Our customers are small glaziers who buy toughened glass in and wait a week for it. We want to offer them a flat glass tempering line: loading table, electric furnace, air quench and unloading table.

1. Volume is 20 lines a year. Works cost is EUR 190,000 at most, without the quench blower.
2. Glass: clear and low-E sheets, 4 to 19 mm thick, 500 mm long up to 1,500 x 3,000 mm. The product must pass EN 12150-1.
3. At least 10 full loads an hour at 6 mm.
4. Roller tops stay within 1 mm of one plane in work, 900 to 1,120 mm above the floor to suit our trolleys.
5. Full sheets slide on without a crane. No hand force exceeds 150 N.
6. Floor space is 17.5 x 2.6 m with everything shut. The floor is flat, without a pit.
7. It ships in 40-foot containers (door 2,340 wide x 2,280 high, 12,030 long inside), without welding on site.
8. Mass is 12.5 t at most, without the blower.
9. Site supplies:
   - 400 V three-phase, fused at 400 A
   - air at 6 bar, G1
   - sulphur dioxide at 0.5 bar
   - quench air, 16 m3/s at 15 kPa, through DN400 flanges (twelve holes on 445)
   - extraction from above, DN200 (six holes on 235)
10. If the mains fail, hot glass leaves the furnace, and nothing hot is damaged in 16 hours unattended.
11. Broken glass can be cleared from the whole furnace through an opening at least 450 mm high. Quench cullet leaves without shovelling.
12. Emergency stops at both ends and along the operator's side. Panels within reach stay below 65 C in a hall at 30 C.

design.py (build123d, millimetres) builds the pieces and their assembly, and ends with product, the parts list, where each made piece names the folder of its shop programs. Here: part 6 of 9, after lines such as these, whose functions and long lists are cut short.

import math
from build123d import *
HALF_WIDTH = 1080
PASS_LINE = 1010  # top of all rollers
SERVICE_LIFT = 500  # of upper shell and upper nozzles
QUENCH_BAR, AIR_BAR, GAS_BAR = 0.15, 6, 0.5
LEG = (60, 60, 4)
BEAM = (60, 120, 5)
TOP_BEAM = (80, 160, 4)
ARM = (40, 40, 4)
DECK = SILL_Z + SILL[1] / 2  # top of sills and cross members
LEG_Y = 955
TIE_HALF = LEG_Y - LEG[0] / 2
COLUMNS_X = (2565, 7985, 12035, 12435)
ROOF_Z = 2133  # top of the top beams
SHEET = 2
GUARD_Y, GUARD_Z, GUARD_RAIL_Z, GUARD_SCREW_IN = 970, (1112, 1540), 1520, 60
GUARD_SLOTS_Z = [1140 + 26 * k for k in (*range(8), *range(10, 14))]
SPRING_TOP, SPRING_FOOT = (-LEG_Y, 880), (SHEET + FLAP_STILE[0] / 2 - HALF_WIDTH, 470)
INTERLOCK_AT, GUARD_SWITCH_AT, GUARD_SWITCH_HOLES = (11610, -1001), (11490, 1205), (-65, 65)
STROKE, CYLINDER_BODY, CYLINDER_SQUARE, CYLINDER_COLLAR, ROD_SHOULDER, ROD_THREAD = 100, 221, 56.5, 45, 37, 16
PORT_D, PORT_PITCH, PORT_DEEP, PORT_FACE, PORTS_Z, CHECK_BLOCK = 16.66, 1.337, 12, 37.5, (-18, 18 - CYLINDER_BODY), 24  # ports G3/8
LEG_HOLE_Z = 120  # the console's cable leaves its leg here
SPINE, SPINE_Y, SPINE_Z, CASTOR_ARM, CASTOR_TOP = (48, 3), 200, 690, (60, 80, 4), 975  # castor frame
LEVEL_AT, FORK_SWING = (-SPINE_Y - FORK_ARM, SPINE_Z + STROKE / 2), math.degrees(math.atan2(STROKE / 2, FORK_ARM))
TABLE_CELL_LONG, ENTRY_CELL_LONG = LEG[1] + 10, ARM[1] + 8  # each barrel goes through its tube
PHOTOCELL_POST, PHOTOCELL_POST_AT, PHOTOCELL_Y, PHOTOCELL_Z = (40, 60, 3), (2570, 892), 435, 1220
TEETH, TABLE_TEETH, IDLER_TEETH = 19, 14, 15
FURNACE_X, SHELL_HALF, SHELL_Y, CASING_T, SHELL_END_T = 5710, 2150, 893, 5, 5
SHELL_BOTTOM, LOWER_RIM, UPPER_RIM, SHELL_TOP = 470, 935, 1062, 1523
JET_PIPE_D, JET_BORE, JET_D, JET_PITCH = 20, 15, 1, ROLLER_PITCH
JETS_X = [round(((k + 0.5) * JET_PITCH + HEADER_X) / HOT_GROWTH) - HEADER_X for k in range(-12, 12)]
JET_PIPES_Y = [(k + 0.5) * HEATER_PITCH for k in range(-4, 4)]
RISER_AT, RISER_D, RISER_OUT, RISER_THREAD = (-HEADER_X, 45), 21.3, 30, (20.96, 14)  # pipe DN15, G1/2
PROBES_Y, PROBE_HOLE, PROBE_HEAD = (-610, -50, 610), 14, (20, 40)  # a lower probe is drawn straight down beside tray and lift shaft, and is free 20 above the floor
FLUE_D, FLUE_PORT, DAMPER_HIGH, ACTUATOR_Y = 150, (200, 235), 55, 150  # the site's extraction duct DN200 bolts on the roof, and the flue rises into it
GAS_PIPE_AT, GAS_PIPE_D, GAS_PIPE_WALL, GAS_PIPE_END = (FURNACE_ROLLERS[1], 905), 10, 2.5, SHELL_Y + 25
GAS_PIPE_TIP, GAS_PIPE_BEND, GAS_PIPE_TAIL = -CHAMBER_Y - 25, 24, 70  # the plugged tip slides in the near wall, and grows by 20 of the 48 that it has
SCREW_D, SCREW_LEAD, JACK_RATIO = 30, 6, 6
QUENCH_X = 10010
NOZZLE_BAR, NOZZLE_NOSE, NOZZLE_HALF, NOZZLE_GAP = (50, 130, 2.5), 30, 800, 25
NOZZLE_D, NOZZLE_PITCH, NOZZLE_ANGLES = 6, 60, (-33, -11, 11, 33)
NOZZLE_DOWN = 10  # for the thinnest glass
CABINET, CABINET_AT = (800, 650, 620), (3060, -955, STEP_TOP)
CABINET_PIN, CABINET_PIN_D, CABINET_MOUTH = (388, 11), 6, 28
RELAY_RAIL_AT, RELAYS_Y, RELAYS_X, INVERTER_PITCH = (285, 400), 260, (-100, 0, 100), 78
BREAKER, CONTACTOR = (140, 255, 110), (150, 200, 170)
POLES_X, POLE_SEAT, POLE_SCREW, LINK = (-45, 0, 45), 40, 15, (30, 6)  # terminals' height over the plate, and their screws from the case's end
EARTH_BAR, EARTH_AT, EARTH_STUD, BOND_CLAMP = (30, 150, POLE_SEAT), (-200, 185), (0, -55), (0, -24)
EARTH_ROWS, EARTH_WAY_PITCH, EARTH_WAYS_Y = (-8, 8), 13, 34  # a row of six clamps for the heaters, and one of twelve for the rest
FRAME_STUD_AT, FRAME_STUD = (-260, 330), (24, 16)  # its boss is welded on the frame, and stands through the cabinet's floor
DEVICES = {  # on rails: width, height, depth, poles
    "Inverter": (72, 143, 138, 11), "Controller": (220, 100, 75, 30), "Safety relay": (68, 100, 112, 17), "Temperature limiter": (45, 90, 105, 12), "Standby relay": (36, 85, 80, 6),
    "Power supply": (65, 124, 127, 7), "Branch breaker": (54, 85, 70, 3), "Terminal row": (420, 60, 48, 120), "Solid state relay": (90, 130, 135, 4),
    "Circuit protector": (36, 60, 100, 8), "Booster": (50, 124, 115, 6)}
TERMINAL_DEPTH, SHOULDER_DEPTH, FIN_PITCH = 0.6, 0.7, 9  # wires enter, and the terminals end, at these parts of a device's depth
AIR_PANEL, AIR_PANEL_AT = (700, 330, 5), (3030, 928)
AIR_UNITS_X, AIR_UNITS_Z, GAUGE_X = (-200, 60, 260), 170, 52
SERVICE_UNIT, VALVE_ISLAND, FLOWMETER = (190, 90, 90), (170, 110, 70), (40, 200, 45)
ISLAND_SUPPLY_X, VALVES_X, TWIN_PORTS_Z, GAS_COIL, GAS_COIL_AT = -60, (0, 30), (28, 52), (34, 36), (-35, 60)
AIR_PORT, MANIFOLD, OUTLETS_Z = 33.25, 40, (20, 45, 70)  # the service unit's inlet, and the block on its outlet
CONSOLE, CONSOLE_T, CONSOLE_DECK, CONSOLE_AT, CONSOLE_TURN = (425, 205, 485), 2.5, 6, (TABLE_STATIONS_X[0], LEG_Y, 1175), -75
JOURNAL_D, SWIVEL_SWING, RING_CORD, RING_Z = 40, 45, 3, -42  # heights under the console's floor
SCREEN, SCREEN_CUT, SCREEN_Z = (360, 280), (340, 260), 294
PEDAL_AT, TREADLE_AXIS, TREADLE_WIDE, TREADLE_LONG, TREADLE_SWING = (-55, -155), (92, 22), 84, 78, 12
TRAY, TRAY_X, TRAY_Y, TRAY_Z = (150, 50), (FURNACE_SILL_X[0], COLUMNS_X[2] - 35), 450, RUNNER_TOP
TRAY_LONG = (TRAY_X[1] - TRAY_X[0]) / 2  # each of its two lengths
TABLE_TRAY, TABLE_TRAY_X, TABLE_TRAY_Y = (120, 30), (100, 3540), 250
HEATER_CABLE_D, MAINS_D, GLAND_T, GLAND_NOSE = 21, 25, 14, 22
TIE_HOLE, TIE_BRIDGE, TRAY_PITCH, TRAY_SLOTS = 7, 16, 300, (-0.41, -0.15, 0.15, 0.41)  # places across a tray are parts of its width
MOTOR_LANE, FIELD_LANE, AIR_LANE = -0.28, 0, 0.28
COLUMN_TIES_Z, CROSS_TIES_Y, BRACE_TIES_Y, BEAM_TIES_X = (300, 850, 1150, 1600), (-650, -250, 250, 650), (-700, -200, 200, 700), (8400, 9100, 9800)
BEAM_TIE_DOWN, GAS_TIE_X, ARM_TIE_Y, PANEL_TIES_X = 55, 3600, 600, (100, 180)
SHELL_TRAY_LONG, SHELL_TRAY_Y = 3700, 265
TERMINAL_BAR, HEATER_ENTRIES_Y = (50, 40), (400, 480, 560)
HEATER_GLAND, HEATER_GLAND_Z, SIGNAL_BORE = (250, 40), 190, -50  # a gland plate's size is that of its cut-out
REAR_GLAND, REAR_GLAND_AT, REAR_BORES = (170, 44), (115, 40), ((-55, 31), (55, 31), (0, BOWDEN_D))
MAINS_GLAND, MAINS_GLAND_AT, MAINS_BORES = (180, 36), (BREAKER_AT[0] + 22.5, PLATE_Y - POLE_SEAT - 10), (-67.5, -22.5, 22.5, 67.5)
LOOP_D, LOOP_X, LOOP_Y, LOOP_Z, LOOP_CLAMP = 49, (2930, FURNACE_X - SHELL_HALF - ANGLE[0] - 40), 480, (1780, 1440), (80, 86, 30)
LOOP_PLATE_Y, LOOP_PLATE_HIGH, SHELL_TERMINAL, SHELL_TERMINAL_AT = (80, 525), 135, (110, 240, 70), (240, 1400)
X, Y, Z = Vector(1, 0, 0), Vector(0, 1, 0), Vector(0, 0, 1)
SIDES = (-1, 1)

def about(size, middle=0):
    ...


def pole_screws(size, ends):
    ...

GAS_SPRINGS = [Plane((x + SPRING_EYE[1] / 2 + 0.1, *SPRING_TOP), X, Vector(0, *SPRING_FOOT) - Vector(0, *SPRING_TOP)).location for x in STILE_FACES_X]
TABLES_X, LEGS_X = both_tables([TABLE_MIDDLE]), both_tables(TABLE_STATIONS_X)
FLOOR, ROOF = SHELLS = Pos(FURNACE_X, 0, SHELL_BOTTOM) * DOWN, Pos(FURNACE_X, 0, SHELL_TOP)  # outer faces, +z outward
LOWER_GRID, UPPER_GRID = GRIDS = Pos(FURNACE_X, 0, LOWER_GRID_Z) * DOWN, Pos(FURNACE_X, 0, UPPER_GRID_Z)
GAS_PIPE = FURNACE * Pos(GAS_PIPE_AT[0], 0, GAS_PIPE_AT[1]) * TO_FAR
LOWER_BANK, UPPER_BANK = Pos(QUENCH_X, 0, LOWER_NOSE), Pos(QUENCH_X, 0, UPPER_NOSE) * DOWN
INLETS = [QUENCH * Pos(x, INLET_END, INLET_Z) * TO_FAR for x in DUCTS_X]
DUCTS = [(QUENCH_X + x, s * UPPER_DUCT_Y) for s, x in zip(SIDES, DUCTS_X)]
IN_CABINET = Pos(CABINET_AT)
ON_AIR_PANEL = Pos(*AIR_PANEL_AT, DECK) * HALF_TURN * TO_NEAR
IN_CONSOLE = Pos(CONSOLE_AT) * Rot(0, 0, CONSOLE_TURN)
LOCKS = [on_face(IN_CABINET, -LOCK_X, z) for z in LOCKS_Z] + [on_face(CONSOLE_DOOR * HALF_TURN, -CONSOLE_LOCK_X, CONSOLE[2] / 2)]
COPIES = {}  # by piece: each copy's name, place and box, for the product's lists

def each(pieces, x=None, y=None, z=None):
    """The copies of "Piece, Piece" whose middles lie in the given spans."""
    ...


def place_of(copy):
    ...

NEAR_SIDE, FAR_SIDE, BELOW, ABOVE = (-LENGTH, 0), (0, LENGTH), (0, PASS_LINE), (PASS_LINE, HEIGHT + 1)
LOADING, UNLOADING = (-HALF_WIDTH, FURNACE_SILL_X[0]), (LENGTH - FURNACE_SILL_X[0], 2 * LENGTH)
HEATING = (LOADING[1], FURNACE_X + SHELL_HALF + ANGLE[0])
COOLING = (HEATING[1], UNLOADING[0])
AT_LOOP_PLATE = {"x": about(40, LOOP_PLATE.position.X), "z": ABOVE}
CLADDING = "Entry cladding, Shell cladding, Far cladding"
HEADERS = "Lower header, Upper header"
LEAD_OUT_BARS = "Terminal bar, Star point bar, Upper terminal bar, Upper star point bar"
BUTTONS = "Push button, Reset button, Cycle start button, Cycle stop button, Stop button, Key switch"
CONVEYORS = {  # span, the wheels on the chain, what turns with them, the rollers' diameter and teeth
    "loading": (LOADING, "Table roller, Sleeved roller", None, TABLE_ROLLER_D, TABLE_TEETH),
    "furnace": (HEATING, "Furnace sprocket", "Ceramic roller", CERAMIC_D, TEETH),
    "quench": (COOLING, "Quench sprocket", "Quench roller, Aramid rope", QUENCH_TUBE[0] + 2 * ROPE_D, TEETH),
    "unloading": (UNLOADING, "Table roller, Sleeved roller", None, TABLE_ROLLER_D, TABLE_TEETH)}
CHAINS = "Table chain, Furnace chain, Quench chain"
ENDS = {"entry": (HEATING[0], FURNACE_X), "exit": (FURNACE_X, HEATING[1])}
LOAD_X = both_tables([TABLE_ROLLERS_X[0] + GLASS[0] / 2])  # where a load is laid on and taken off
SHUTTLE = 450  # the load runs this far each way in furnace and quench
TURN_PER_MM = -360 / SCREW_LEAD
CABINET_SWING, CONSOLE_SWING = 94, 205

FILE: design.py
def list_mechanism():
    bodies, joints, couples, drives, stops, loops = {"frame": []}, [], [], [], [], []

    def moves(name, copies, kind, axis, at=None, on="frame", **more):
        bodies[name] = copies
        joints.append({"name": name, "type": kind, "on": on, "moves": name, "at": list(at or place_of(copies[0]).position), "axis": list(axis), **more})

    def driven(name, by, rated, peak, speed, brake=False):
        drives.append({"joint": name, "by": by, "rated": rated, "peak": peak, "speed": speed, "brake": brake})

    def geared(name, drive, ratio, between):
        couples.append({"follows": name, "drive": drive, "ratio": ratio, "between": between, "unit": True})

    def ends_at(name, places, between):
        stops.extend({"joint": name, "at": at, "between": between} for at in places)

    for k, (line, (span, wheels, turning, _, _)) in enumerate(CONVEYORS.items(), 1):
        drive, sprocket_ = f"{line} conveyor", f"Motor sprocket-{k}"
        moves(drive, [sprocket_, f"Gear motor shaft-{k}"], "hinge", Y)
        driven(drive, [f"Gear motor-{k}", f"Gear motor shaft-{k}"], 36, 54, 1150)
        chained = {f"{line} roller {n}": [wheel, *(each(turning, x=about(20, place_of(wheel).position.X)) if turning else [])] for n, wheel in enumerate(each(wheels, x=span), 1)}
        chained[f"{line} idler"] = [f"Idler sprocket-{k}"]
        if line == "furnace":
            chained["emergency drive"] = ["Motor sprocket-5", "Emergency motor shaft-1"]
        for name, copies in chained.items():
            moves(name, copies, "hinge", Y)
            couples.append({"follows": name, "drive": drive, "between": [copies[0], sprocket_], "belt": each(CHAINS, x=span)[0], "crossed": "idler" in name})
    for k, roller in enumerate(each("Long side roller, Short side roller"), 1):
        moves(f"side roller {k}", [roller], "hinge", X)

    for line, span in (("loading", LOADING), ("unloading", UNLOADING)):
        cylinder = [each("Cylinder body", x=span)[0], each("Cylinder rod", x=span)[0]]
        moves(f"{line} castors", each("Push rod, Cylinder rod, Castor spine, Castor arm, Ball castor", x=span), "slide", Z, range=[0, STROKE])
        driven(f"{line} castors", cylinder, 3740, 3740, 100, brake=True)  # two cylinders at 6 bar, held by pilot checks
        ends_at(f"{line} castors", (0, STROKE), cylinder)
        moves(f"{line} levelling shaft", each("Levelling shaft, Levelling fork", x=span), "hinge", X, range=[0, 2 * FORK_SWING])
        loops.append({"between": [f"{line} levelling shaft", f"{line} castors"], "type": "slot", "axis": list(X), "along": list(Y.rotate(Axis.X, -FORK_SWING)),
                      "at": [place_of(each("Levelling fork", x=span)[0]).position.X, -SPINE_Y, SPINE_Z]})

    shell = each(f"Jack nut, Upper casing, Upper shell end, Lift beam, Guide bush, Door bush, Roof rib, Roof lining, Upper side lining, Upper end lining, Heater coil, "
                 f"Heater tube, Hook bearer, Hanger bolt, {LEAD_OUT_BARS}, Thermocouple, Jet pipe, {HEADERS}, Upper riser, Convection valve, Vent stack, "
                 "Bearer carrier, Roof anchor, Wall anchor, Flue pipe, Vent damper, Pyrometer, Cylinder body, Pilot check, Screw M6x12, Screw M8x20", x=HEATING, z=ABOVE)
    shell += [*each(f"Cladding rail, {CLADDING}, Shell tray, Loop plate, Shell terminal"), "Loop clamp-2", *each("Screw M6x12", **AT_LOOP_PLATE)]
    moves("shell lift", shell, "slide", Z, range=[0, SERVICE_LIFT])
    ends_at("shell lift", [SERVICE_LIFT], ["Guide bush-5", "Safety pin-7"])
    driven("shell lift", ["Lift motor-1", "Lift motor sleeve-1"], 40000, 60000, 4.7, brake=True)
    for k, (end, span) in enumerate(ENDS.items(), 1):
        cylinder = each("Cylinder body, Cylinder rod", x=span)
        moves(f"{end} door", each("Cylinder rod, Door bar, Door rod, Door pan, Door board", x=span), "slide", Z, on="shell lift", range=[0, STROKE])
        driven(f"{end} door", cylinder, 1680, 1680, 200, brake=True)  # held by its pilot check
        ends_at(f"{end} door", (0, STROKE), cylinder)
        for n in (2 * k - 1, 2 * k):
            moves(f"shell screw {n}", [f"Shell jack screw-{n}"], "hinge", Z)
            geared(f"shell screw {n}", "shell lift", TURN_PER_MM, [f"Shell jack screw-{n}", f"Jack nut-{n}"])
        screw_ = each("Shell jack screw", x=span, y=FAR_SIDE)[0]
        moves(f"{end} cross shaft", each("Lift cross shaft, Shaft collar, Bevel output, Jack worm", x=span, z=BELOW), "hinge", Y)
        geared(f"{end} cross shaft", f"shell screw {screw_[-1]}", SIDES[k - 1] * JACK_RATIO, [each("Jack worm", x=span, y=FAR_SIDE)[0], screw_])
    moves("shell lift shaft", ["Lift motor sleeve-1", *each("Shell lift shaft, Bevel input")], "hinge", X)
    geared("shell lift shaft", "entry cross shaft", -1, ["Bevel input-1", "Bevel output-1"])

    bank = each("Jack nut, Quench yoke, Yoke bush, Upper nozzle bar, Nozzle comb, Upper plenum deck, Upper plenum, Plenum web, Upper plenum end, Duct collar, Screw M8x20, Screw M10x25",
                x=COOLING, z=(PASS_LINE, GUARD_RAIL_Z))
    moves("nozzle lift", bank, "slide", Z, range=[-NOZZLE_DOWN, SERVICE_LIFT])
    ends_at("nozzle lift", [-NOZZLE_DOWN], ["Yoke bush-1", "Safety pin-5"])
    driven("nozzle lift", ["Lift motor-2", "Lift motor sleeve-2"], 20000, 30000, 4.7, brake=True)
    for n in (1, 2):
        moves(f"nozzle screw {n}", [f"Quench jack screw-{n}"], "hinge", Z)
        geared(f"nozzle screw {n}", "nozzle lift", TURN_PER_MM, [f"Quench jack screw-{n}", f"Jack nut-{n + 4}"])
    moves("nozzle lift shaft", ["Lift motor sleeve-2", *each("Quench lift shaft, Jack worm", x=COOLING), *each("Shaft collar", z=ABOVE)], "hinge", X)
    geared("nozzle lift shaft", "nozzle screw 1", JACK_RATIO, ["Jack worm-5", "Quench jack screw-1"])

    flap = each("Flap hinge arm, Flap sheet, Flap rail, Flap stile, Handle bracket, Flap handle, Handle end plate, Handle grip, Interlock arm")
    moves("flap", flap + each("Gas spring pin", z=about(20, SPRING_FOOT[1])), "hinge", X, range=[0, 90], holds_by=["Gas spring tube-1", "Gas spring rod-1"])
    ends_at("flap", [0], ["Flap stile-1", "Flap spring post-1"])
    ends_at("flap", [90], ["Flap hinge arm-1", "Bin beam-1"])
    for k, spring in enumerate(GAS_SPRINGS, 1):
        moves(f"gas spring {k}", [f"Gas spring tube-{k}"], "hinge", X, range=[-13, 4])
        moves(f"gas spring rod {k}", [f"Gas spring rod-{k}"], "slide", spring.z_axis.direction, on=f"gas spring {k}", range=[0, 263])
        loops.append({"between": [f"gas spring rod {k}", "flap"], "at": [spring.position.X, *SPRING_FOOT], "axis": list(X)})
    for k, bin_ in enumerate(each("Cullet bin, Small cullet bin"), 1):
        moves(f"bin {k}", [bin_], "slide", -Y, range=[0, 2 * HALF_WIDTH], comes_out=True)
    for name, k, on, way in (("lower lock", 1, "left cabinet door", 1), ("upper lock", 2, "left cabinet door", 1), ("console lock", 3, "console door", 1)):
        moves(name, [f"Lock cam-{k}"], "hinge", LOCKS[k - 1].z_axis.direction * way, on=on, range=[0, 90])
    unlocked = {"lower lock": 90, "upper lock": 90}
    for s, side, fittings, after in ((-1, "left", "Left cabinet door, Left door seal, Door lock", unlocked),
                                     (1, "right", "Right cabinet door, Right door seal, Door tongue", unlocked | {"left cabinet door": 90})):
        door = each(f"{fittings}, Earth tab, Filter fan, Outlet filter", x=sorted((CABINET_AT[0], CABINET_AT[0] + s * CABINET[0])))
        moves(f"{side} cabinet door", door, "hinge", Z * s, at=(IN_CABINET * Pos(s * CABINET_PIN[0], CABINET_PIN[1], 0)).position, range=[0, CABINET_SWING], after=after)
    stop_screw = each("Screw M8x20")[-1]
    console = each("Console swivel, Console floor, Console vent, Console shell, Console lid, Console catch, Console hinge leaf, Console handle, "
                   f"Touch panel, Touch screen, {BUTTONS}, Stop disc, Screw M6x20")
    moves("console", [*console, stop_screw], "hinge", Z, range=[-SWIVEL_SWING, SWIVEL_SWING], holds_by=["Swivel ring-1", "Console swivel-1"])
    ends_at("console", about(2 * SWIVEL_SWING), [stop_screw, "Console neck-1"])
    moves("console door", [*each("Console hinge flap, Console door, Console seal"), "Door lock-3"], "hinge", -Z, on="console", range=[0, CONSOLE_SWING], after={"console lock": 90})
    moves("main switch", ["Main switch handle-1"], "hinge", Y, range=[0, 90], holds_by=["Main switch base-1", "Main switch handle-1"])
    moves("pedal", ["Pedal treadle-1"], "hinge", -Y, range=[0, TREADLE_SWING])
    ends_at("pedal", [TREADLE_SWING], ["Pedal treadle-1", "Pedal base-1"])
    moves("glass", ["Glass sheet-1"], "slide", X, range=[x - FURNACE_X for x in LOAD_X], loose=True, after={"entry door": STROKE, "exit door": STROKE})
    joints.sort(key=lambda joint: (joint["on"] != "frame", joint["on"].endswith("door")))
    return {"bodies": bodies, "joints": joints, "couples": couples, "drives": drives, "stops": stops, "loops": loops}


def conveyed(x):
    """The glass, and the turn of each conveyor's motor, when the load's middle has run from the furnace's middle to x."""
    run = x - FURNACE_X
    return {"glass": run} | {f"{line} conveyor": round(360 * run / (math.pi * d) * teeth / TEETH) for line, (*_, d, teeth) in CONVEYORS.items()}


def list_show():
    doors_up, doors_down = ({f"{end} door": lift for end in ENDS} for lift in (STROKE, 0))
    service = {"loading castors": STROKE, "shell lift": SERVICE_LIFT, "nozzle lift": SERVICE_LIFT, "flap": 90}
    moves = [(conveyed(FURNACE_X - SHUTTLE), 0.7), (conveyed(FURNACE_X) | doors_up, 0.7), (conveyed(QUENCH_X + SHUTTLE), 1.2),
             (conveyed(QUENCH_X - SHUTTLE) | doors_down, 0.7), (conveyed(LOAD_X[1]), 1.4), (service, 1.8)]
    return [{"move": move, "seconds": seconds} for move, seconds in moves]


def list_flows():
    """Quench air, convection air and sulphur dioxide, each from its inlet to one of its jets."""
    nozzle = Vector(0, -NOZZLE_PITCH / 4, -NOZZLE_NOSE) + Z.rotate(Axis.Y, NOZZLE_ANGLES[0]) * (NOZZLE_NOSE - 1)
    ways = [("air", QUENCH_BAR, INLETS[0] * Pos(0, 0, -20), LOWER_BANK * Pos(nozzle), NOZZLE_D),
            ("air", QUENCH_BAR, Pos(*DUCTS[0], ROOF_Z - 20), UPPER_BANK * Pos(nozzle), NOZZLE_D),
            *(("air", AIR_BAR, shell * Pos(*RISER_AT, 0), grid * Pos(JETS_X[12], JET_PIPES_Y[0], 1 - JET_PIPE_D / 2), JET_D) for shell, grid in zip(SHELLS, GRIDS)),
            ("sulphur dioxide", GAS_BAR, GAS_PIPE * Pos(5 - GAS_PIPE_TAIL, 0, GAS_PIPE_END), GAS_PIPE * Pos(0, 1 - GAS_PIPE_D / 2, 0), JET_D)]
    return [{"of": medium, "bar": bar_, "in": list(start.position), "out": list(end.position), "bore": bore} for medium, bar_, start, end, bore in ways]


# ======== Wiring and air lines
# Supplies: mains 3 x 400 V, 355 A, up through the cabinet's floor to the main breaker; air at 6 bar at the service unit; sulphur dioxide at the flowmeter;
#   24 V, 20 A, from the power supply through the circuit protector: F1 (6 A) cabinet, F2 (3 A) upper shell, F3 to F8 (3 A) the six groups of field cables.
#   The fused battery backs the 24 V through the main breaker's auxiliary switch, so that the main switch cuts it off too. The fans hang on the supply's unbacked output (6 A).
# Heaters: main breaker, copper links, contactor, six fused solid-state relays, 4 x 16 mm2 and 58 A a zone to the terminal bars, three coils in star.
# Motors: branch breaker, inverters 1 to 4 (conveyors) and 5, 6 (lifts), one hybrid cable each with encoder and brake.
#   When the mains fail, the controller raises the exit door on the air in the site's receiver, and runs the load out into the quench at 110 mm/s: the furnace rollers by the
#   emergency motor, the quench rollers by their own, whose inverter the booster feeds (17 A for 40 s, 0.2 Ah). It then switches F2 to F8 off, and turns the empty
#   rollers for 10 s in every 5 minutes: at 0.8 A the battery lasts 21 hours, by when the chamber is down to 220 C.
# Upper shell: thermocouples, pyrometer, door switches, convection valve, damper and door cylinders end on the shell terminal, which hangs on the bus.
# Field: lower thermocouples and convection valve, lift and castor switches, pressure, pedal, stations, console, dump and gas valve go by the terminal row.
# Blower: it stands apart with its inverter and its box of gates; run, speed, balance of the two banks, "running" and a two-channel stop end at the blower socket.
# Safety: four stop buttons lie in series, in two channels, on the safety relay, which waits for the reset button. It stops all inverters,
#   emergency motor and blower, opens the heater contactor, takes the supply off the valves, dumps the air and shuts the gas.
#   The flap's switch has two channels of its own, and stops only the quench: its rollers, nozzle lift and blower. The furnace shuttles on behind its shut
#   exit door, and runs a load whose time is up back to the loading table.
#   It also opens the contactor and shuts the gas as soon as the shell lifts. The limiter opens the contactor from the second element of any zone's thermocouple.
# Earth: the site's conductor ends on the earth bar, which bonds the frame (95 mm2) and the screens on the terminal row. Each inverter, the booster,
#   the power supply, its 0 V and each door have a wire of 4 mm2 and a clamp of their own. Each heater zone has 16 mm2 from the bar,
#   by the relay's earth terminal and the cable's core, to the terminal bar's cover on the casing: 48 mm2 for each shell. Each motor cable has its own core.
# Cabinet: relays (770 W), inverters and supply (200 W) and switchgear (300 W) warm its air by 9 K: the roof fan draws 380 m3/h through six filters, and 16 W/K pass the walls.
#   In a hall at 30 C the inverters stand in 39 C, the battery between the lower inlets in 32 C, and each relay's fan keeps its sink at 71 C.

PHASES = {"L1": "brown", "L2": "black", "L3": "grey"}
EARTH, SUPPLY, BUS = {"PE": "green-yellow"}, {"+24V": "brown", "0V": "blue"}, {"BUS-H": "white", "BUS-L": "green"}
CHANNELS = "AB"
STOPS = [dict(zip((f"STOP {channel}{k + n}" for channel in CHANNELS for n in (0, 1)), ("pink", "grey", "red", "violet"))) for k in range(4)]  # the cores of each contact pair in turn
CABLES = {  # kind, diameter, amps, cores; a * in a core's name stands for the device
    "heater": ("4x16 flex silicone cable", HEATER_CABLE_D, 58, {f"* {phase}": colour for phase, colour in PHASES.items()} | EARTH),
    "motor": ("8x1 screened cable", 10, 2.6, {"* U": "brown", "* V": "black", "* W": "grey"} | EARTH | {"* encoder+": "white", "* encoder-": "green", "* aux+": "red", "* aux-": "blue"}),
    "battery motor": ("4x1.5 cable", 8, 6, {"* +": "brown", "* -": "blue", "* clutch+": "black", "* clutch-": "grey"}),
    "sensor": ("3x0.34 cable", 4.6, 0.3, SUPPLY | {"*": "black"}),
    "switch": ("2x0.34 cable", 4.2, 0.02, {"+24V": "brown", "*": "black"}),
    "pedal": ("2x0.75 rubber cable", 7, 0.02, {"+24V": "brown", "*": "black"}),
    "valve": ("2x0.34 cable", 4.2, 0.3, {"* SAFE": "brown", "0V": "blue"}),
    "interlock": ("4x0.34 cable", 5, 0.1, SUPPLY | {"* SAFE A": "black", "* SAFE B": "white"}),
    "probe": ("2x0.22 screened flex silicone thermocouple extension cable KX", 4, 0, {"* K+": "green", "* K-": "white"}),
    "twin probe": ("4x0.22 screened flex silicone thermocouple extension cable KX", 5, 0, {"* K+": "green", "* K-": "white", "* limit K+": "green", "* limit K-": "white"}),
    "bus": ("5x0.5 screened chain cable", 7, 1.5, SUPPLY | BUS | {"VALVES ON": "black"}),
    "console": ("9x0.34 screened cable", 7.8, 1.3, SUPPLY | BUS | STOPS[0] | {"RESET": "black"}),
    **{f"{place} station": ("7x0.34 cable", 6.2, 0.1, {"+24V": "brown", "* raise": "white", "* lower": "black"} | STOPS[k]) for place, k in (("first", 1), ("second", 2), ("end", 3))},
    "guard": ("4x0.34 cable", 5, 0.1, {"* SAFE A0": "pink", "* SAFE A1": "grey", "* SAFE B0": "red", "* SAFE B1": "violet"}),
    "blower": ("7x0.34 screened cable", 7, 0.05, {"0V": "blue", "* run": "brown", "* speed": "white", "* balance": "green", "* running": "black", "* SAFE A": "pink", "* SAFE B": "grey"}),
    **{net: ("1x185 silicone cable", MAINS_D, 355, {net: colour}) for net, colour in (PHASES | EARTH).items()},
    "main air": ("PU hose 16x11", 16, 0, {}), "air": ("PU hose 10x7", 10, 0, {}), "gas": ("PTFE hose 6x4", 6, 0, {})}
ZONES, LOOM_D = range(3), 8
EARLY = {"after": "@main frame"}  # cables are pulled in and tied here before furnace and quench fill the frame
CUT_LENGTHS = {  # by harness: the free length of each stretch that isn't straight, in the order of the runs
    "Mains L1": [89, 75],
    "Mains L2": [89, 75],
    "Mains L3": [89, 75],
    "Mains PE": [120, 75],
    "Frame bond": [435],
    "Feeds of the upper relays": [545, 190, 230, 315, 760],
    "Feeds of the lower relays": [620, 250, 205, 225, 730],
    "Lower zone 1": [190, 420],
    "Lower zone 2": [190, 435],
    "Lower zone 3": [190, 445],
    "Upper shell supply": [710, 280, 225, 490, 945, 890, 880, 1030, 1205, 220, 280, 620, 190, 650, 415, 1095, 190, 545, 405, 525, 190, 440, 415, 500],
    "Shell sensors": [155, 675, 255, 1090, 510, 535, 385, 545, 575],
    "Motors": [385, 325, 285, 270, 270, 350, 325, 390, 1390, 860, 675, 965, 580, 535, 895, 445, 950, 330, 1660, 655, 815],
    "Field": [220, 195, 195, 220, 255, 310, 515, 890, 1160, 965, 755, 730, 1405, 275, 815, 925, 2150, 575, 580, 1105, 385, 295, 950, 465, 225, 450, 675, 765, 760, 540,
              260, 995, 725, 260, 990, 495, 675, 295, 480, 330, 910, 380, 600, 880, 1230, 740, 285],
    "Cabinet": [64, 93, 90, 95, 90, 85, 95, 90, 85, 100, 105, 85, 100, 96, 100, 160, 64, 68, 90, 70, 85, 95, 95, 266, 120, 120, 330, 120, 120, 120, 135, 215, 180, 295,
                510, 220, 225, 365, 215, 175, 215, 380, 295, 210, 595, 215, 175, 215, 640, 290, 220, 305],
    "Console": [105, 190, 155, 160, 135, 135, 155, 190, 230, 275],
    "Upper convection air": [615],
    "Lower convection air": [1015, 690],
    "Valve island air": [156],
    "Sulphur dioxide": [1090, 105],
    "Entry door opens": [370],
    "Entry door shuts": [275],
    "Exit door air": [185, 185, 390, 845, 650],
    "Castor air": [300, 305, 310, 300, 295, 750, 660, 495, 950, 1195, 650, 490],
}


def wire_end(on, by, at, out, row=None, **more):
    """A plug or a row of wire ends; at, out and row are in the coordinates of the piece that takes them."""
    place = place_of(on)
    ways = {word: list((place * Pos(way)).position - place.position) for word, way in (("out", out), ("row", row)) if way is not None}
    return {"on": on, "by": by, "at": list((place * Pos(at)).position), **ways, **more}


def terminals(on, side, pitch, along=0):
    """Ferrules in the upper (1) or lower (-1) terminals of a device on a rail."""
    _, high, deep, _ = DEVICES[on.rsplit("-", 1)[0]]
    return wire_end(on, "ferrule", (along, side * high / 2, TERMINAL_DEPTH * deep), Y * side, -X * side, pitch=pitch, after=on)


def fork(at, along):
    return {"at": list(at), "along": list(along)}


def tie(on, at, along, face):
    """On the face that lies at this point; the harness lifts it by half its bundle."""
    return {"tie": on, "face": face, **fork(at, along)}


def stuck(on, at, along, face):
    """In a self-adhesive clip."""
    return {"by": "tape", "on": on, "face": face, **fork(at, along)}


def on_column(k, face, level):
    x, y, _ = place_of(f"Column-{k}").position + face * (LEG[0] / 2)
    return tie(f"Column-{k}", (x, y, COLUMN_TIES_Z[level]), Z, face)


def on_cross_member(copy, k):
    return tie(copy, (place_of(copy).position.X, CROSS_TIES_Y[k], DECK), Y, Z)


def under_brace(copy, k):
    return tie(copy, place_of(copy).position + (0, BRACE_TIES_Y[k], -LEG[1] / 2), Y, -Z)


def behind_air_panel(k):
    return tie("Air panel-1", (ON_AIR_PANEL * Pos(PANEL_TIES_X[k], AIR_PANEL[1] - 60, -AIR_PANEL[2])).position, Z, -Y)


def gripped(by, along=0):
    """In a clamp or a gland's bore, which runs along the piece's z."""
    place = place_of(by)
    return {"by": by, **fork((place * Pos(along, 0, 0)).position, place.z_axis.direction)}


def in_cabinet(x, y, z):
    return tuple((IN_CABINET * Pos(x, y, z)).position)


def in_trays(lane, places, trays="Cable tray, Table tray"):
    """A tie at the row of slots that is nearest to each x."""
    holds = {}
    for x in places:
        tray, place = next((copy, place) for piece in trays.split(", ") for copy, (place, box) in COPIES[piece].items() if box.min.X < x < box.max.X)
        middle, wide = place.position, TABLE_TRAY[0]
        if tray.startswith("Cable tray"):
            middle, wide = middle + X * math.copysign(TRAY_LONG / 2, x - middle.X), TRAY[0]
        holds[f"at {x}"] = tie(tray, middle + (round((x - middle.X) / TRAY_PITCH) * TRAY_PITCH, lane * wide, SHEET), X, Z)
    return holds


def covered(cover, *stations):
    return {"via": stations, "cover": cover}


def ways_from(start, links, way=()):
    """For each station of a tree, the stations that lie between start and it."""
    ways = {start: (*way, start)}
    for a, b in links:
        if a == start and b not in way:
            ways |= ways_from(b, links, ways[start])
    return ways


def harness(name, ends, holds, runs, cables=(), wires=(), after="Mains gland-1"):
    """cables: (kind, from, to). wires: (net, size, amps, the ends that it links in turn). Pins are numbered as they are taken."""
    pins, lengths = {key: [] for key in ends}, iter(CUT_LENGTHS.get(name, ()))
    runs = [run if isinstance(run, dict) else {"via": run} for run in runs]
    named = [[station for station in run["via"] if isinstance(station, str)] for run in runs]
    links = [pair[::way] for row in named for pair in zip(row, row[1:]) for way in SIDES]
    passed = [(CABLES[kind][1], ways_from(a, links)[b]) for kind, a, b in cables]
    for key, hold in holds.items():
        sizes = [d for d, way in passed if key in way] or [LOOM_D]
        hold["at"] = list(Vector(hold["at"]) + hold.pop("face", Vector()) * (min(sum(sizes), 1.2 * math.hypot(*sizes)) / 2 + 0.5))

    def pin(key, net, shared):
        shared = shared and key != "earth bar"  # each earth wire has a clamp of its own
        if not shared or net not in pins[key]:
            pins[key].append(net)
        return str(pins[key].index(net) + 1 if shared else len(pins[key]))

    def cable(kind, a, b):
        text, d, amps, cores = CABLES[kind]
        nets = {core.replace("*", b): colour for core, colour in cores.items()}
        cores = [[net, pin(a, net, False), pin(b, net, False), colour, amps * (net != "PE")] for net, colour in nets.items()]
        return {"kind": text, "d": d, "from": a, "to": b} | ({"cores": cores} if cores else {})

    def free_length(a, b):
        if a in holds and b in holds:
            span = Vector(holds[b]["at"]) - Vector(holds[a]["at"])
            if all(span.cross(Vector(holds[key]["along"])).length < 10 for key in (a, b)):
                return round(span.length + 0.3, 1)
        return next(lengths, 0)

    def measured(stations):
        via = []
        for station, following in zip(stations, stations[1:]):
            via += [station, free_length(station, following)] if isinstance(station, str) else [list(station)]
        return [*via, stations[-1]]

    return {"name": name, "after": after, "ends": ends, "holds": holds, "runs": [run | {"via": measured(run["via"])} for run in runs], "cables": [cable(*line) for line in cables],
            "wires": [[net, f"{a}.{pin(a, net, True)}", f"{b}.{pin(b, net, True)}", size, amps] for net, size, amps, row in wires for a, b in zip(row, row[1:])]}


def mains_leads():
    """The site's four conductors, as far as they lie in the machine. They end in narrow-palm lugs."""
    studs = [*(("Main breaker-1", place) for place in pole_screws(BREAKER, [-1])), ("Earth bar-1", EARTH_STUD)]
    leads = []
    for net, (copy, place), x in zip(PHASES | EARTH, studs, MAINS_BORES):
        gland = gripped("Mains gland-1", x)
        ends = {"lug": wire_end(copy, "ring M8", (*place, POLE_SEAT), -Y, Z, mm2=185, amps=400), "site": {"by": "open", "at": [*gland["at"][:2], 40], "out": list(Z)}}
        leads.append(harness(f"Mains {net}", ends, {"gland": gland}, [["lug", "gland", "site"]], [(net, "site", "lug")]))
    return leads


def frame_bond():
    ends = {"earth bar": wire_end("Earth bar-1", "screw", (*BOND_CLAMP, POLE_SEAT + 6), Z, X, mm2=95), "frame": wire_end("Earth stud-1", "ring M10", (0, 0, FRAME_STUD[1]), X, Z, mm2=95)}
    return harness("Frame bond", ends, {}, [["earth bar", in_cabinet(-150, 450, 140), in_cabinet(-110, 370, 70), "frame"]], wires=[("PE", "95 mm2 silicone green-yellow", 0, list(ends))])


def relay_feeds():
    feeds = []
    for s, bank in zip(SIDES, ("upper", "lower")):
        relays = {f"{bank} relay {k + 1}": terminals(copy, 1, 18) for k, copy in enumerate(each("Solid state relay", x=sorted((CABINET_AT[0], CABINET_AT[0] + s * CABINET[0]))))}
        lugs = wire_end("Heater contactor-1", "ferrule", (0, CONTACTOR[1] / 2 - 16 + 9 * s, CONTACTOR[2]), Z, X, pitch=14)
        loom = fork(in_cabinet(s * 170, 190 + 50 * s, CABINET[2] - 45 + 20 * s), X)
        wires = [(f"{phase} switched {relay}", f"16 mm2 silicone {colour}", 58, ["contactor", relay]) for phase, colour in PHASES.items() for relay in relays]
        way = [in_cabinet(-200, 260, 585)] if s > 0 else [in_cabinet(-220, 320, 530), in_cabinet(-70, 280, 520), in_cabinet(-70, 200, 545)]
        clamps = wire_end("Earth bar-1", "ferrule", (EARTH_ROWS[0], EARTH_WAYS_Y + s * 1.5 * EARTH_WAY_PITCH, POLE_SEAT), Z, Y, pitch=EARTH_WAY_PITCH)
        wires += [("PE", "16 mm2 silicone green-yellow", 0, ["earth bar", relay]) for relay in relays]
        rising = [(-200, 440, 270), (-100, 340, 400), (10, 280, 540)] if s > 0 else [(-205, 420, 205), (-110, 280, 330), (-50, 160, 480)]
        runs = [covered("ties", "contactor", *way, "loom"), *(covered("ties", "loom", relay) for relay in relays), covered("ties", "earth bar", *(in_cabinet(*point) for point in rising), "loom")]
        feeds.append(harness(f"Feeds of the {bank} relays", {"contactor": lugs, "earth bar": clamps} | relays, {"loom": loom}, runs, wires=wires))
    return feeds


def heater_entry(bar, zone):
    return wire_end(bar, "lead", (-TERMINAL_BAR[0] / 2 - GLAND_NOSE, HEATER_ENTRIES_Y[zone], TERMINAL_BAR[1] / 2), -X, Y)


def lower_heater_cables():
    return [harness(f"Lower zone {k + 1}", {"relay": terminals(f"Solid state relay-{k + 4}", -1, 18), f"lower zone {k + 1}": heater_entry("Terminal bar-1", k)},
                    {"gland": gripped("Right heater gland-1", -RELAYS_X[k])}, [["relay", "gland", f"lower zone {k + 1}"]], [("heater", "relay", f"lower zone {k + 1}")]) for k in ZONES]


def on_shell_terminal(by, y):
    return wire_end("Shell terminal-1", by, (SHELL_TERMINAL[0] / 2, y, SHELL_TERMINAL[2] / 2), X, Y)


def on_service_unit(outlet):
    return wire_end("Air service unit-1", "fitting", (SERVICE_UNIT[0] / 2 + MANIFOLD / 2, SERVICE_UNIT[1] / 2, OUTLETS_Z[outlet]), Y)


def probe_lead(copy, way=-1):
    return wire_end(copy, "lead", (way * PROBE_HEAD[0] / 2, 0, PROBE_HEAD[1] - 8), X * way)

def upper_shell_supply():
    """Rises inside the far entry post, and reaches the shell in a hanging loop."""
    ends = {"limiter": terminals("Temperature limiter-1", -1, 3.5, 11), "terminals": row_terminals(BUS_TERMINALS_X, -1), "service unit": on_service_unit(2),
            "shell bus": on_shell_terminal("M12 5", 105), "shell air": on_shell_terminal("fitting", 70)}
    holds = {"gland": gripped("Left heater gland-1", SIGNAL_BORE), "inner fork": fork(in_cabinet(-200, 345, 120), X), "foot": on_cross_member("Cross member-1", 1),
             "far foot": on_cross_member("Cross member-1", 3), "low": on_column(2, Y, 1), "waist": on_column(2, Y, 2), "high": on_column(2, Y, 3),
             "fixed": gripped("Loop clamp-1"), "moving": gripped("Loop clamp-2")} | in_trays(AIR_LANE, (3900, 4800, 5700), "Shell tray")
    runs = [["limiter", in_cabinet(280, 400, 170), "inner fork"], ["terminals", "inner fork"], ["inner fork", "gland", "foot"],
            covered("ties", "foot", (COLUMNS_X[0], TABLE_TRAY_Y, 250), "far foot", (2640, 850, 330), (2640, 1000, 520), "low"),
            ["service unit", (3050, 1000, 560), (2700, 1040, 620), "low"],
            covered("ties", "low", "waist", "high", (2620, 1005, 1800), (2750, 800, 1960), (LOOP_X[0] - 40, LOOP_Y + 80, 1950), "fixed"),
            ["fixed", (LOOP_X[0], LOOP_Y, 1400), (sum(LOOP_X) / 2, LOOP_Y, 1160), "moving"], ["moving", "shell bus"], ["moving", "shell air"],
            ["moving", (3560, 350, 1565), "at 3900", "at 4800", "at 5700"]]
    cables = [("bus", "terminals", "shell bus"), ("main air", "service unit", "shell air")]
    for k in ZONES:
        relay, gland, zone, probe = f"relay {k + 1}", f"gland {k + 1}", f"upper zone {k + 1}", f"limit probe {k + 1}"
        ends |= {relay: terminals(f"Solid state relay-{k + 1}", -1, 18), zone: heater_entry("Upper terminal bar-1", k), probe: probe_lead(f"Thermocouple-{k + 4}", 1)}
        holds[gland] = gripped("Left heater gland-1", -RELAYS_X[k])
        runs += [[relay, gland, "foot"], ["moving", zone], ["at 5700", (5860, (SHELL_TRAY_Y + PROBES_Y[k]) / 2, 1620), probe]]
        cables += [("heater", relay, zone), ("probe", "limiter", probe)]
    return harness("Upper shell supply", ends, holds, runs, cables)


def reed_switch(copy):
    return wire_end(copy, "lead", (0, -36, -CYLINDER_BODY / 2), -Y)


def cylinder_port(copy, rear):
    """On a cylinder, or on the pilot check that covers its ports."""
    return wire_end(copy, "fitting", (0, PORT_FACE + (CHECK_BLOCK if copy.startswith("Pilot") else -PORT_DEEP), PORTS_Z[rear]), Y, after=copy)


def convection_coil(copy):
    return wire_end(copy, "lead", (0, 95, 30), Y)


def convection_inlet(copy):
    return wire_end(copy, "fitting", (0, -35, 35), -Y, after=copy)


def shell_sensors():
    devices = {"entry door": ("switch", reed_switch("Cylinder body-5")), "exit door": ("switch", reed_switch("Cylinder body-6")),
               "upper convection": ("sensor", convection_coil("Convection valve-2")), "damper": ("sensor", wire_end("Vent damper-1", "lead", (-55, ACTUATOR_Y, 28), -X)),
               "pyrometer": ("sensor", wire_end("Pyrometer-1", "lead", (0, 0, 80), Z))} | {f"upper probe {k + 1}": ("probe", probe_lead(f"Thermocouple-{k + 4}")) for k in ZONES}
    tray = in_trays(FIELD_LANE, (3900, 4800, 5400, 6300, 7500), "Shell tray")
    holds = {"edge": fork((3560, SHELL_TRAY_Y, SHELL_TOP + 50), X)} | tray
    runs = [covered("ties", "terminal", "edge", *tray), ["edge", (3660, 170, 1545), (3600, -110, 1540), (3515, -120, 1500), "entry door"], ["edge", "upper convection"],
            *(["at 5400", f"upper probe {k + 1}"] for k in ZONES), ["at 6300", "damper"], ["at 7500", (7850, 250, 1560), "pyrometer"],
            ["at 7500", (7850, 160, 1560), (7905, 110, 1500), "exit door"]]
    return harness("Shell sensors", {"terminal": on_shell_terminal("M23 19", 25)} | {name: plug for name, (_, plug) in devices.items()}, holds, runs,
                   [(kind, "terminal", name) for name, (kind, _) in devices.items()])


def hose(name, kind, start, finish, *way, holds=None):
    return harness(name, {"from": start, "to": finish}, holds or {}, [["from", *way, "to"]], [(kind, "from", "to")])


def air_lines():
    def island(x, z):
        return wire_end("Valve island-1", "fitting", (x, VALVE_ISLAND[1] / 2, z), Y)

    flowmeter, gas_pipe = wire_end("Gas flowmeter-1", "fitting", (0, FLOWMETER[1] / 2, 30), Y), wire_end("Gas pipe-1", "fitting", (-GAS_PIPE_TAIL, 0, GAS_PIPE_END), -X)
    beam = tie("Furnace beam-2", (GAS_TIE_X, TIE_HALF, place_of("Furnace beam-2").position.Z + BEAM[1] / 4), X, -Y) | EARLY
    lines = [hose("Upper convection air", "main air", on_shell_terminal("fitting", -15), convection_inlet("Convection valve-2"), (3510, 205, 1555), (3610, 60, 1550), (3660, -70, 1565)),
             hose("Lower convection air", "main air", on_service_unit(0), convection_inlet("Convection valve-1"), (3130, 900, 540), (3080, 500, 300), "at 3300", (3450, 284, 235), (3560, 270, 340),
                  holds=in_trays(AIR_LANE, [3300])),
             hose("Valve island air", "air", on_service_unit(1), island(ISLAND_SUPPLY_X, TWIN_PORTS_Z[1])),
             hose("Sulphur dioxide", "gas", flowmeter, gas_pipe, (2850, 950, 680), (3400, 920, 850), "beam", holds={"beam": beam}),
             hose("Entry door opens", "air", on_shell_terminal("fitting", -105), cylinder_port("Pilot check-1", False), (3480, 130, 1545), (3520, 125, 1440)),
             hose("Entry door shuts", "air", on_shell_terminal("fitting", -85), cylinder_port("Pilot check-1", True), (3480, 170, 1570))]

    ends = {"opens": on_shell_terminal("fitting", -65), "shuts": on_shell_terminal("fitting", -45),
            "front port": cylinder_port("Pilot check-2", False), "rear port": cylinder_port("Pilot check-2", True)}
    holds = {"edge": fork((3540, 185, SHELL_TOP + 65), X)} | in_trays(MOTOR_LANE, (3900, 5100, 6300, 7500), "Shell tray")
    runs = [["opens", "edge"], ["shuts", "edge"], [*holds, (7720, 150, 1560), (7820, -120, 1545), (7905, -130, 1440), "front port"], ["at 7500", (7740, 150, 1560), (7830, -100, 1560), "rear port"]]
    lines.append(harness("Exit door air", ends, holds, runs, [("air", "opens", "front port"), ("air", "shuts", "rear port")]))

    ends, valves = {}, range(1, len(LEGS_X) + 1)
    for k in valves:  # both cylinders of a table hang on the twin fitting of one 3/2 valve; the castors sink by their weight
        ends |= {f"valve {k}": island(VALVES_X[(k - 1) // 2], TWIN_PORTS_Z[(k - 1) % 2]), f"castors {k}": cylinder_port(f"Cylinder body-{k}", True)}
    back, onward = in_trays(AIR_LANE, (2400, 1500, 600)), in_trays(AIR_LANE, (3800, 5300, 6800, 8400, 9900, 11700, 12600, 13150, 14050, 14950))
    runs = [*([f"valve {k}", (2950, 945, 535), "panel"] for k in valves), covered("ties", "panel", "down"), ["down", *back, "castors 1"], ["at 2400", "castors 2"],
            ["down", *onward, "castors 3"], ["at 13150", "castors 4"]]
    holds = {"panel": behind_air_panel(0), "down": fork((2930, 700, 290), Y)} | back | onward
    return [*lines, harness("Castor air", ends, holds, runs, [("air", f"valve {k}", f"castors {k}") for k in valves])]


def motor_cables():
    motors = {f"{line} motor": wire_end(f"Gear motor-{k}", "M23 8", (100, 0, -260), -Z, X, after=f"Gear motor-{k}") for k, line in enumerate(CONVEYORS, 1)}
    motors |= {"shell motor": wire_end("Lift motor-1", "M23 8", (113, -190, 110), Z, X), "nozzle motor": wire_end("Lift motor-2", "M23 8", (113, -208.5, 72), -Y, X)}
    _, high, deep, _ = DEVICES["Inverter"]
    drives = {f"inverter {k}": wire_end(f"Inverter-{k}", "pluggable 5.08 8", (0, 28 - high / 2, deep), Z, -X, keyed="coding pins", after=f"Inverter-{k}")
              for k in range(1, len(motors) + 1)}
    standby = {"standby relay": terminals("Standby relay-1", -1, 6), "emergency motor": wire_end("Emergency motor-1", "lead", (-48, 0, -320), -X)}
    onward, beyond = in_trays(MOTOR_LANE, (3800, 4700, 5600, 6500, 7400, 8700, 10200, 11700)), in_trays(MOTOR_LANE, (12600, 13150))
    rising = {f"column {level}": on_column(4, -Y, level) | EARLY for level in (2, 3)}
    rising |= {f"beam {x}": tie("Top beam-2", (x, TIE_HALF, ROOF_Z - TOP_BEAM[1] / 2 - BEAM_TIE_DOWN), X, -Y) for x in BEAM_TIES_X}
    holds = {"fan": fork(in_cabinet(170, 340, 230), Z), "gland": gripped("Rear gland-1", REAR_BORES[0][0]), "cross": on_cross_member("Cross member-3", 1)}
    holds |= in_trays(MOTOR_LANE, [2700]) | onward | beyond | rising
    runs = [*([drive, "fan"] for drive in (*drives, "standby relay")), covered("ties", "fan", "gland", *onward), ["gland", "at 2700", "loading motor"],
            ["at 11700", (12000, 402, 270), (12250, 266, 218), *beyond, "unloading motor"], ["at 5600", "furnace motor"], ["at 5600", (5950, 100, 400), "shell motor"],
            ["at 7400", "emergency motor"], ["at 11700", (11950, 300, 330), "cross", "quench motor"],
            ["at 7400", (7800, 420, 300), (7990, 650, 380), (8026, 900, 620), (8026, 915, 750), *rising, (10123, 650, 1960), "nozzle motor"]]
    return harness("Motors", motors | drives | standby, holds, runs, [*(("motor", drive, motor) for drive, motor in zip(drives, motors)), ("battery motor", *standby)])


FIELD_GROUPS = [  # kind of cable by device, for each group of terminals
    {"console": "console", "first station": "first station"}, {"second station": "second station", "guard": "guard", "valve island": "bus"},
    {"loading cell": "sensor", "entry cell": "sensor", "pedal": "pedal", "loading castors": "switch", "dump valve": "valve", "gas valve": "valve"},
    {"lower probe 1": "twin probe", "lower probe 2": "twin probe", "lower probe 3": "twin probe", "lower convection": "sensor"},
    {"shell down": "interlock", "shell up": "sensor", "pressure": "sensor", "blower": "blower"},
    {"unloading cell": "sensor", "unloading castors": "switch", "end station": "end station"}]
GROUPS_X, BUS_TERMINALS_X, EARTH_TERMINAL_X = [-145 + 62 * k for k in range(len(FIELD_GROUPS))], -195, 203


def row_terminals(along, side):
    wide, high, deep, poles = DEVICES["Terminal row"]
    return wire_end("Terminal row-1", "ferrule", (along, side * (high / 2 - 9), SHOULDER_DEPTH * deep), Z, X, pitch=wide / poles)


def field_cables():
    ends = {f"group {k}": row_terminals(x, -1) for k, x in enumerate(GROUPS_X, 1)} | {f"lower probe {k + 1}": probe_lead(f"Thermocouple-{k + 1}") for k in ZONES}
    ends |= {"console": wire_end("Touch panel-1", "pluggable 3.81 9", (40, -SCREEN_CUT[1] / 2, -55), -Y, X, fitted_in_place=True),
             "valve island": wire_end("Valve island-1", "M12 5", (60, VALVE_ISLAND[1] / 2, 40), Y, X),
             "first station": wire_end("Button station-1", "lead", (0, 0, 0), -Z), "second station": wire_end("Button station-2", "lead", (0, 0, 0), -Z),
             "end station": wire_end("Button station-3", "lead", (0, 0, 0), -Z), "blower": wire_end("Blower socket-1", "lead", (0, 0, -25), -Z),
             "dump valve": wire_end("Air service unit-1", "lead", (-GAUGE_X, SERVICE_UNIT[1] / 2 + 65, SERVICE_UNIT[2] / 2), Y),
             "gas valve": wire_end("Gas flowmeter-1", "lead", (GAS_COIL_AT[0], GAS_COIL_AT[1] + GAS_COIL[1] / 2, 25), Y),
             "guard": wire_end("Guard switch-1", "lead", (0, GUARD_SLOTS_Z[3] - GUARD_SWITCH_AT[1], 0), -Z), "pedal": wire_end("Pedal base-1", "lead", (220, 0, 25), X),
             "loading cell": wire_end("Table photocell-1", "lead", (0, 0, -TABLE_CELL_LONG), -Z),
             "unloading cell": wire_end("Table photocell-2", "lead", (0, 0, -TABLE_CELL_LONG), -Z),
             "entry cell": wire_end("Entry photocell-1", "lead", (0, 0, -ENTRY_CELL_LONG), -Z), "loading castors": reed_switch("Cylinder body-2"), "unloading castors": reed_switch("Cylinder body-4"),
             "lower convection": convection_coil("Convection valve-1"), "pressure": wire_end("Pressure transmitter-1", "M12 3", (0, 0, 64), Z, X),
             "shell down": wire_end("Lift sensor-1", "M12 4", (0, 0, 42), Z, X), "shell up": wire_end("Lift sensor-2", "M12 3", (0, 0, 42), Z, X)}
    back, onward = in_trays(FIELD_LANE, (2700, 2400, 1500, 600)), in_trays(FIELD_LANE, (3800, 5000, 6200, 7400, 9000, 10500, 11700))
    beyond = in_trays(FIELD_LANE, (12600, 13150, 14050, 14950))
    holds = {"fan": fork(in_cabinet(60, 400, 130), Y), "gland": gripped("Rear gland-1", REAR_BORES[1][0]), "panel": behind_air_panel(1),
             "arm": tie("Photocell arm-1", (PHOTOCELL_POST_AT[0], ARM_TIE_Y, PHOTOCELL_Z + ARM[1]), Y, Z), "far foot": on_column(2, -X, 0), "far post": on_column(2, -X, 2),
             "first cross": on_cross_member("Cross member-1", 0), "first foot": on_column(1, -X, 0), "first post": on_column(1, -X, 2),
             "valve brace": under_brace("Tie-1", 2), "probe brace": under_brace("Tie-2", 2), "last probe brace": under_brace("Tie-2", 1),
             "near brace": under_brace("Tie-4", 0), "middle brace": under_brace("Tie-4", 2), "far brace": under_brace("Tie-4", 3) | EARLY, "second post": on_column(3, -Y, 2),
             "low sensor": on_column(4, X, 2), "high sensor": on_column(4, X, 3) | EARLY, "exit brace": under_brace("Tie-5", 2), "guard brace": under_brace("Tie-5", 0),
             "guard foot": on_column(5, -X, 1), "guard post": on_column(5, -X, 2), "end cross": on_cross_member("End cross member-2", 1),
             "end corner": on_cross_member("End cross member-2", 0)} | back | onward | beyond
    runs = [*([f"group {k}", "fan"] for k in range(1, len(GROUPS_X) + 1)), covered("ties", "fan", in_cabinet(60, 300, 90), in_cabinet(60, 400, 30), "gland", *back),
            covered("ties", "gland", (3270, 100, 250), (3450, 370, 320), *onward), ["at 11700", (12000, 445, 268), (12250, 300, 215), *beyond],
            ["at 14950", (15200, 120, 210), (15380, -110, 175), "end cross", (15440, -330, 300), "unloading cell"],
            ["gland", (2950, 300, 260), (2850, 850, 300), "panel", (2870, 945, 535), "valve island"], ["at 600", (400, 100, 230), (330, -155, 60), "pedal"], ["at 600", "loading cell"],
            ["at 600", (400, 400, 220), (280, LEG_Y, 220), (CONSOLE_AT[0] + 28, LEG_Y, DECK + LEG_HOLE_Z), (*CONSOLE_AT[:2], 500), CONSOLE_AT, "console"],
            ["at 2400", (2200, -80, 270), "loading castors"], ["at 13150", (13380, -80, 270), "unloading castors"],
            ["at 2700", (2580, 220, 205), (2490, 100, 190), (2490, -400, 175), "first cross", (2535, -850, 185), "first foot", "first post", "first station"],
            ["at 2700", (2560, 300, 205), (2490, 450, 190), (2500, 850, 185), "far foot", "far post", (2535, 880, 1280), "arm", (2570, 475, 1320), "entry cell"],
            ["at 3800", (3990, 400, 340), "valve brace", (3900, -220, 400), "lower convection"], ["at 5000", (5560, 595, 375), "lower probe 1"],
            ["at 5000", (5500, 400, 350), "probe brace", "last probe brace", (5600, -520, 380), "lower probe 3"], ["probe brace", "lower probe 2"],
            ["at 7400", (7800, 440, 300), (7975, 420, 450), "middle brace", "near brace", (7940, -900, 700), (7960, -1000, 850), "second post", "second station"],
            ["at 7400", (7800, 460, 300), (7975, 480, 450), "far brace", (8060, 900, 650), (8170, 970, 580), "pressure"],
            ["far brace", (8030, 895, 720), "low sensor", (8130, 920, 1260), "shell down"], ["low sensor", (8025, 915, 1500), "high sensor", (8130, 920, 1750), "shell up"],
            ["at 11700", (11980, 450, 280), (12080, 430, 450), (12050, 330, 660), "exit brace", "guard brace", (11995, -900, 710), "guard foot", "guard post", (11800, -940, 1218), "guard"],
            ["end cross", "end corner", (15440, -860, 260), (15470, -895, 700), "end station"], ["at 9000", (9300, 520, 315), (9550, 840, 325), (9690, 900, 530), "blower"],
            ["panel", (2900, 905, 600), (3200, 930, 620), "dump valve"], ["panel", (2825, 935, 540), "gas valve"]]
    return harness("Field", ends, holds, runs, [(kind, f"group {k}", device) for k, group in enumerate(FIELD_GROUPS, 1) for device, kind in group.items()])


def console_wiring():
    """The stop contacts and the reset pass straight through the panel's two plugs."""
    buttons = sorted(each(BUTTONS), key=lambda copy: (IN_CONSOLE.inverse() * place_of(copy)).position.X)
    ends = {copy.lower(): wire_end(copy, "ferrule", (0, 0, -40), -Z, Y if "Key" in copy else X, pitch=4.5, after=copy) for copy in buttons}
    stop, *others = ends
    wires = [*((net, "0.5 mm2 yellow", 0.1, ["panel", stop]) for net in STOPS[0]), ("+24V", "0.5 mm2 red", 0.1, ["panel", *others]),
             *(("RESET" if "reset" in button else button, "0.5 mm2 blue", 0.01, ["panel", button]) for button in others)]
    return harness("Console", ends | {"panel": wire_end("Touch panel-1", "pluggable 3.81 13", (-60, -SCREEN_CUT[1] / 2 + 20, -70), -Z, X)},
                   {"fan": fork((IN_CONSOLE * Pos(-40, 60, 150)).position, Z)}, [["panel", "fan"], *(["fan", button] for button in ends)], wires=wires, after="@console")
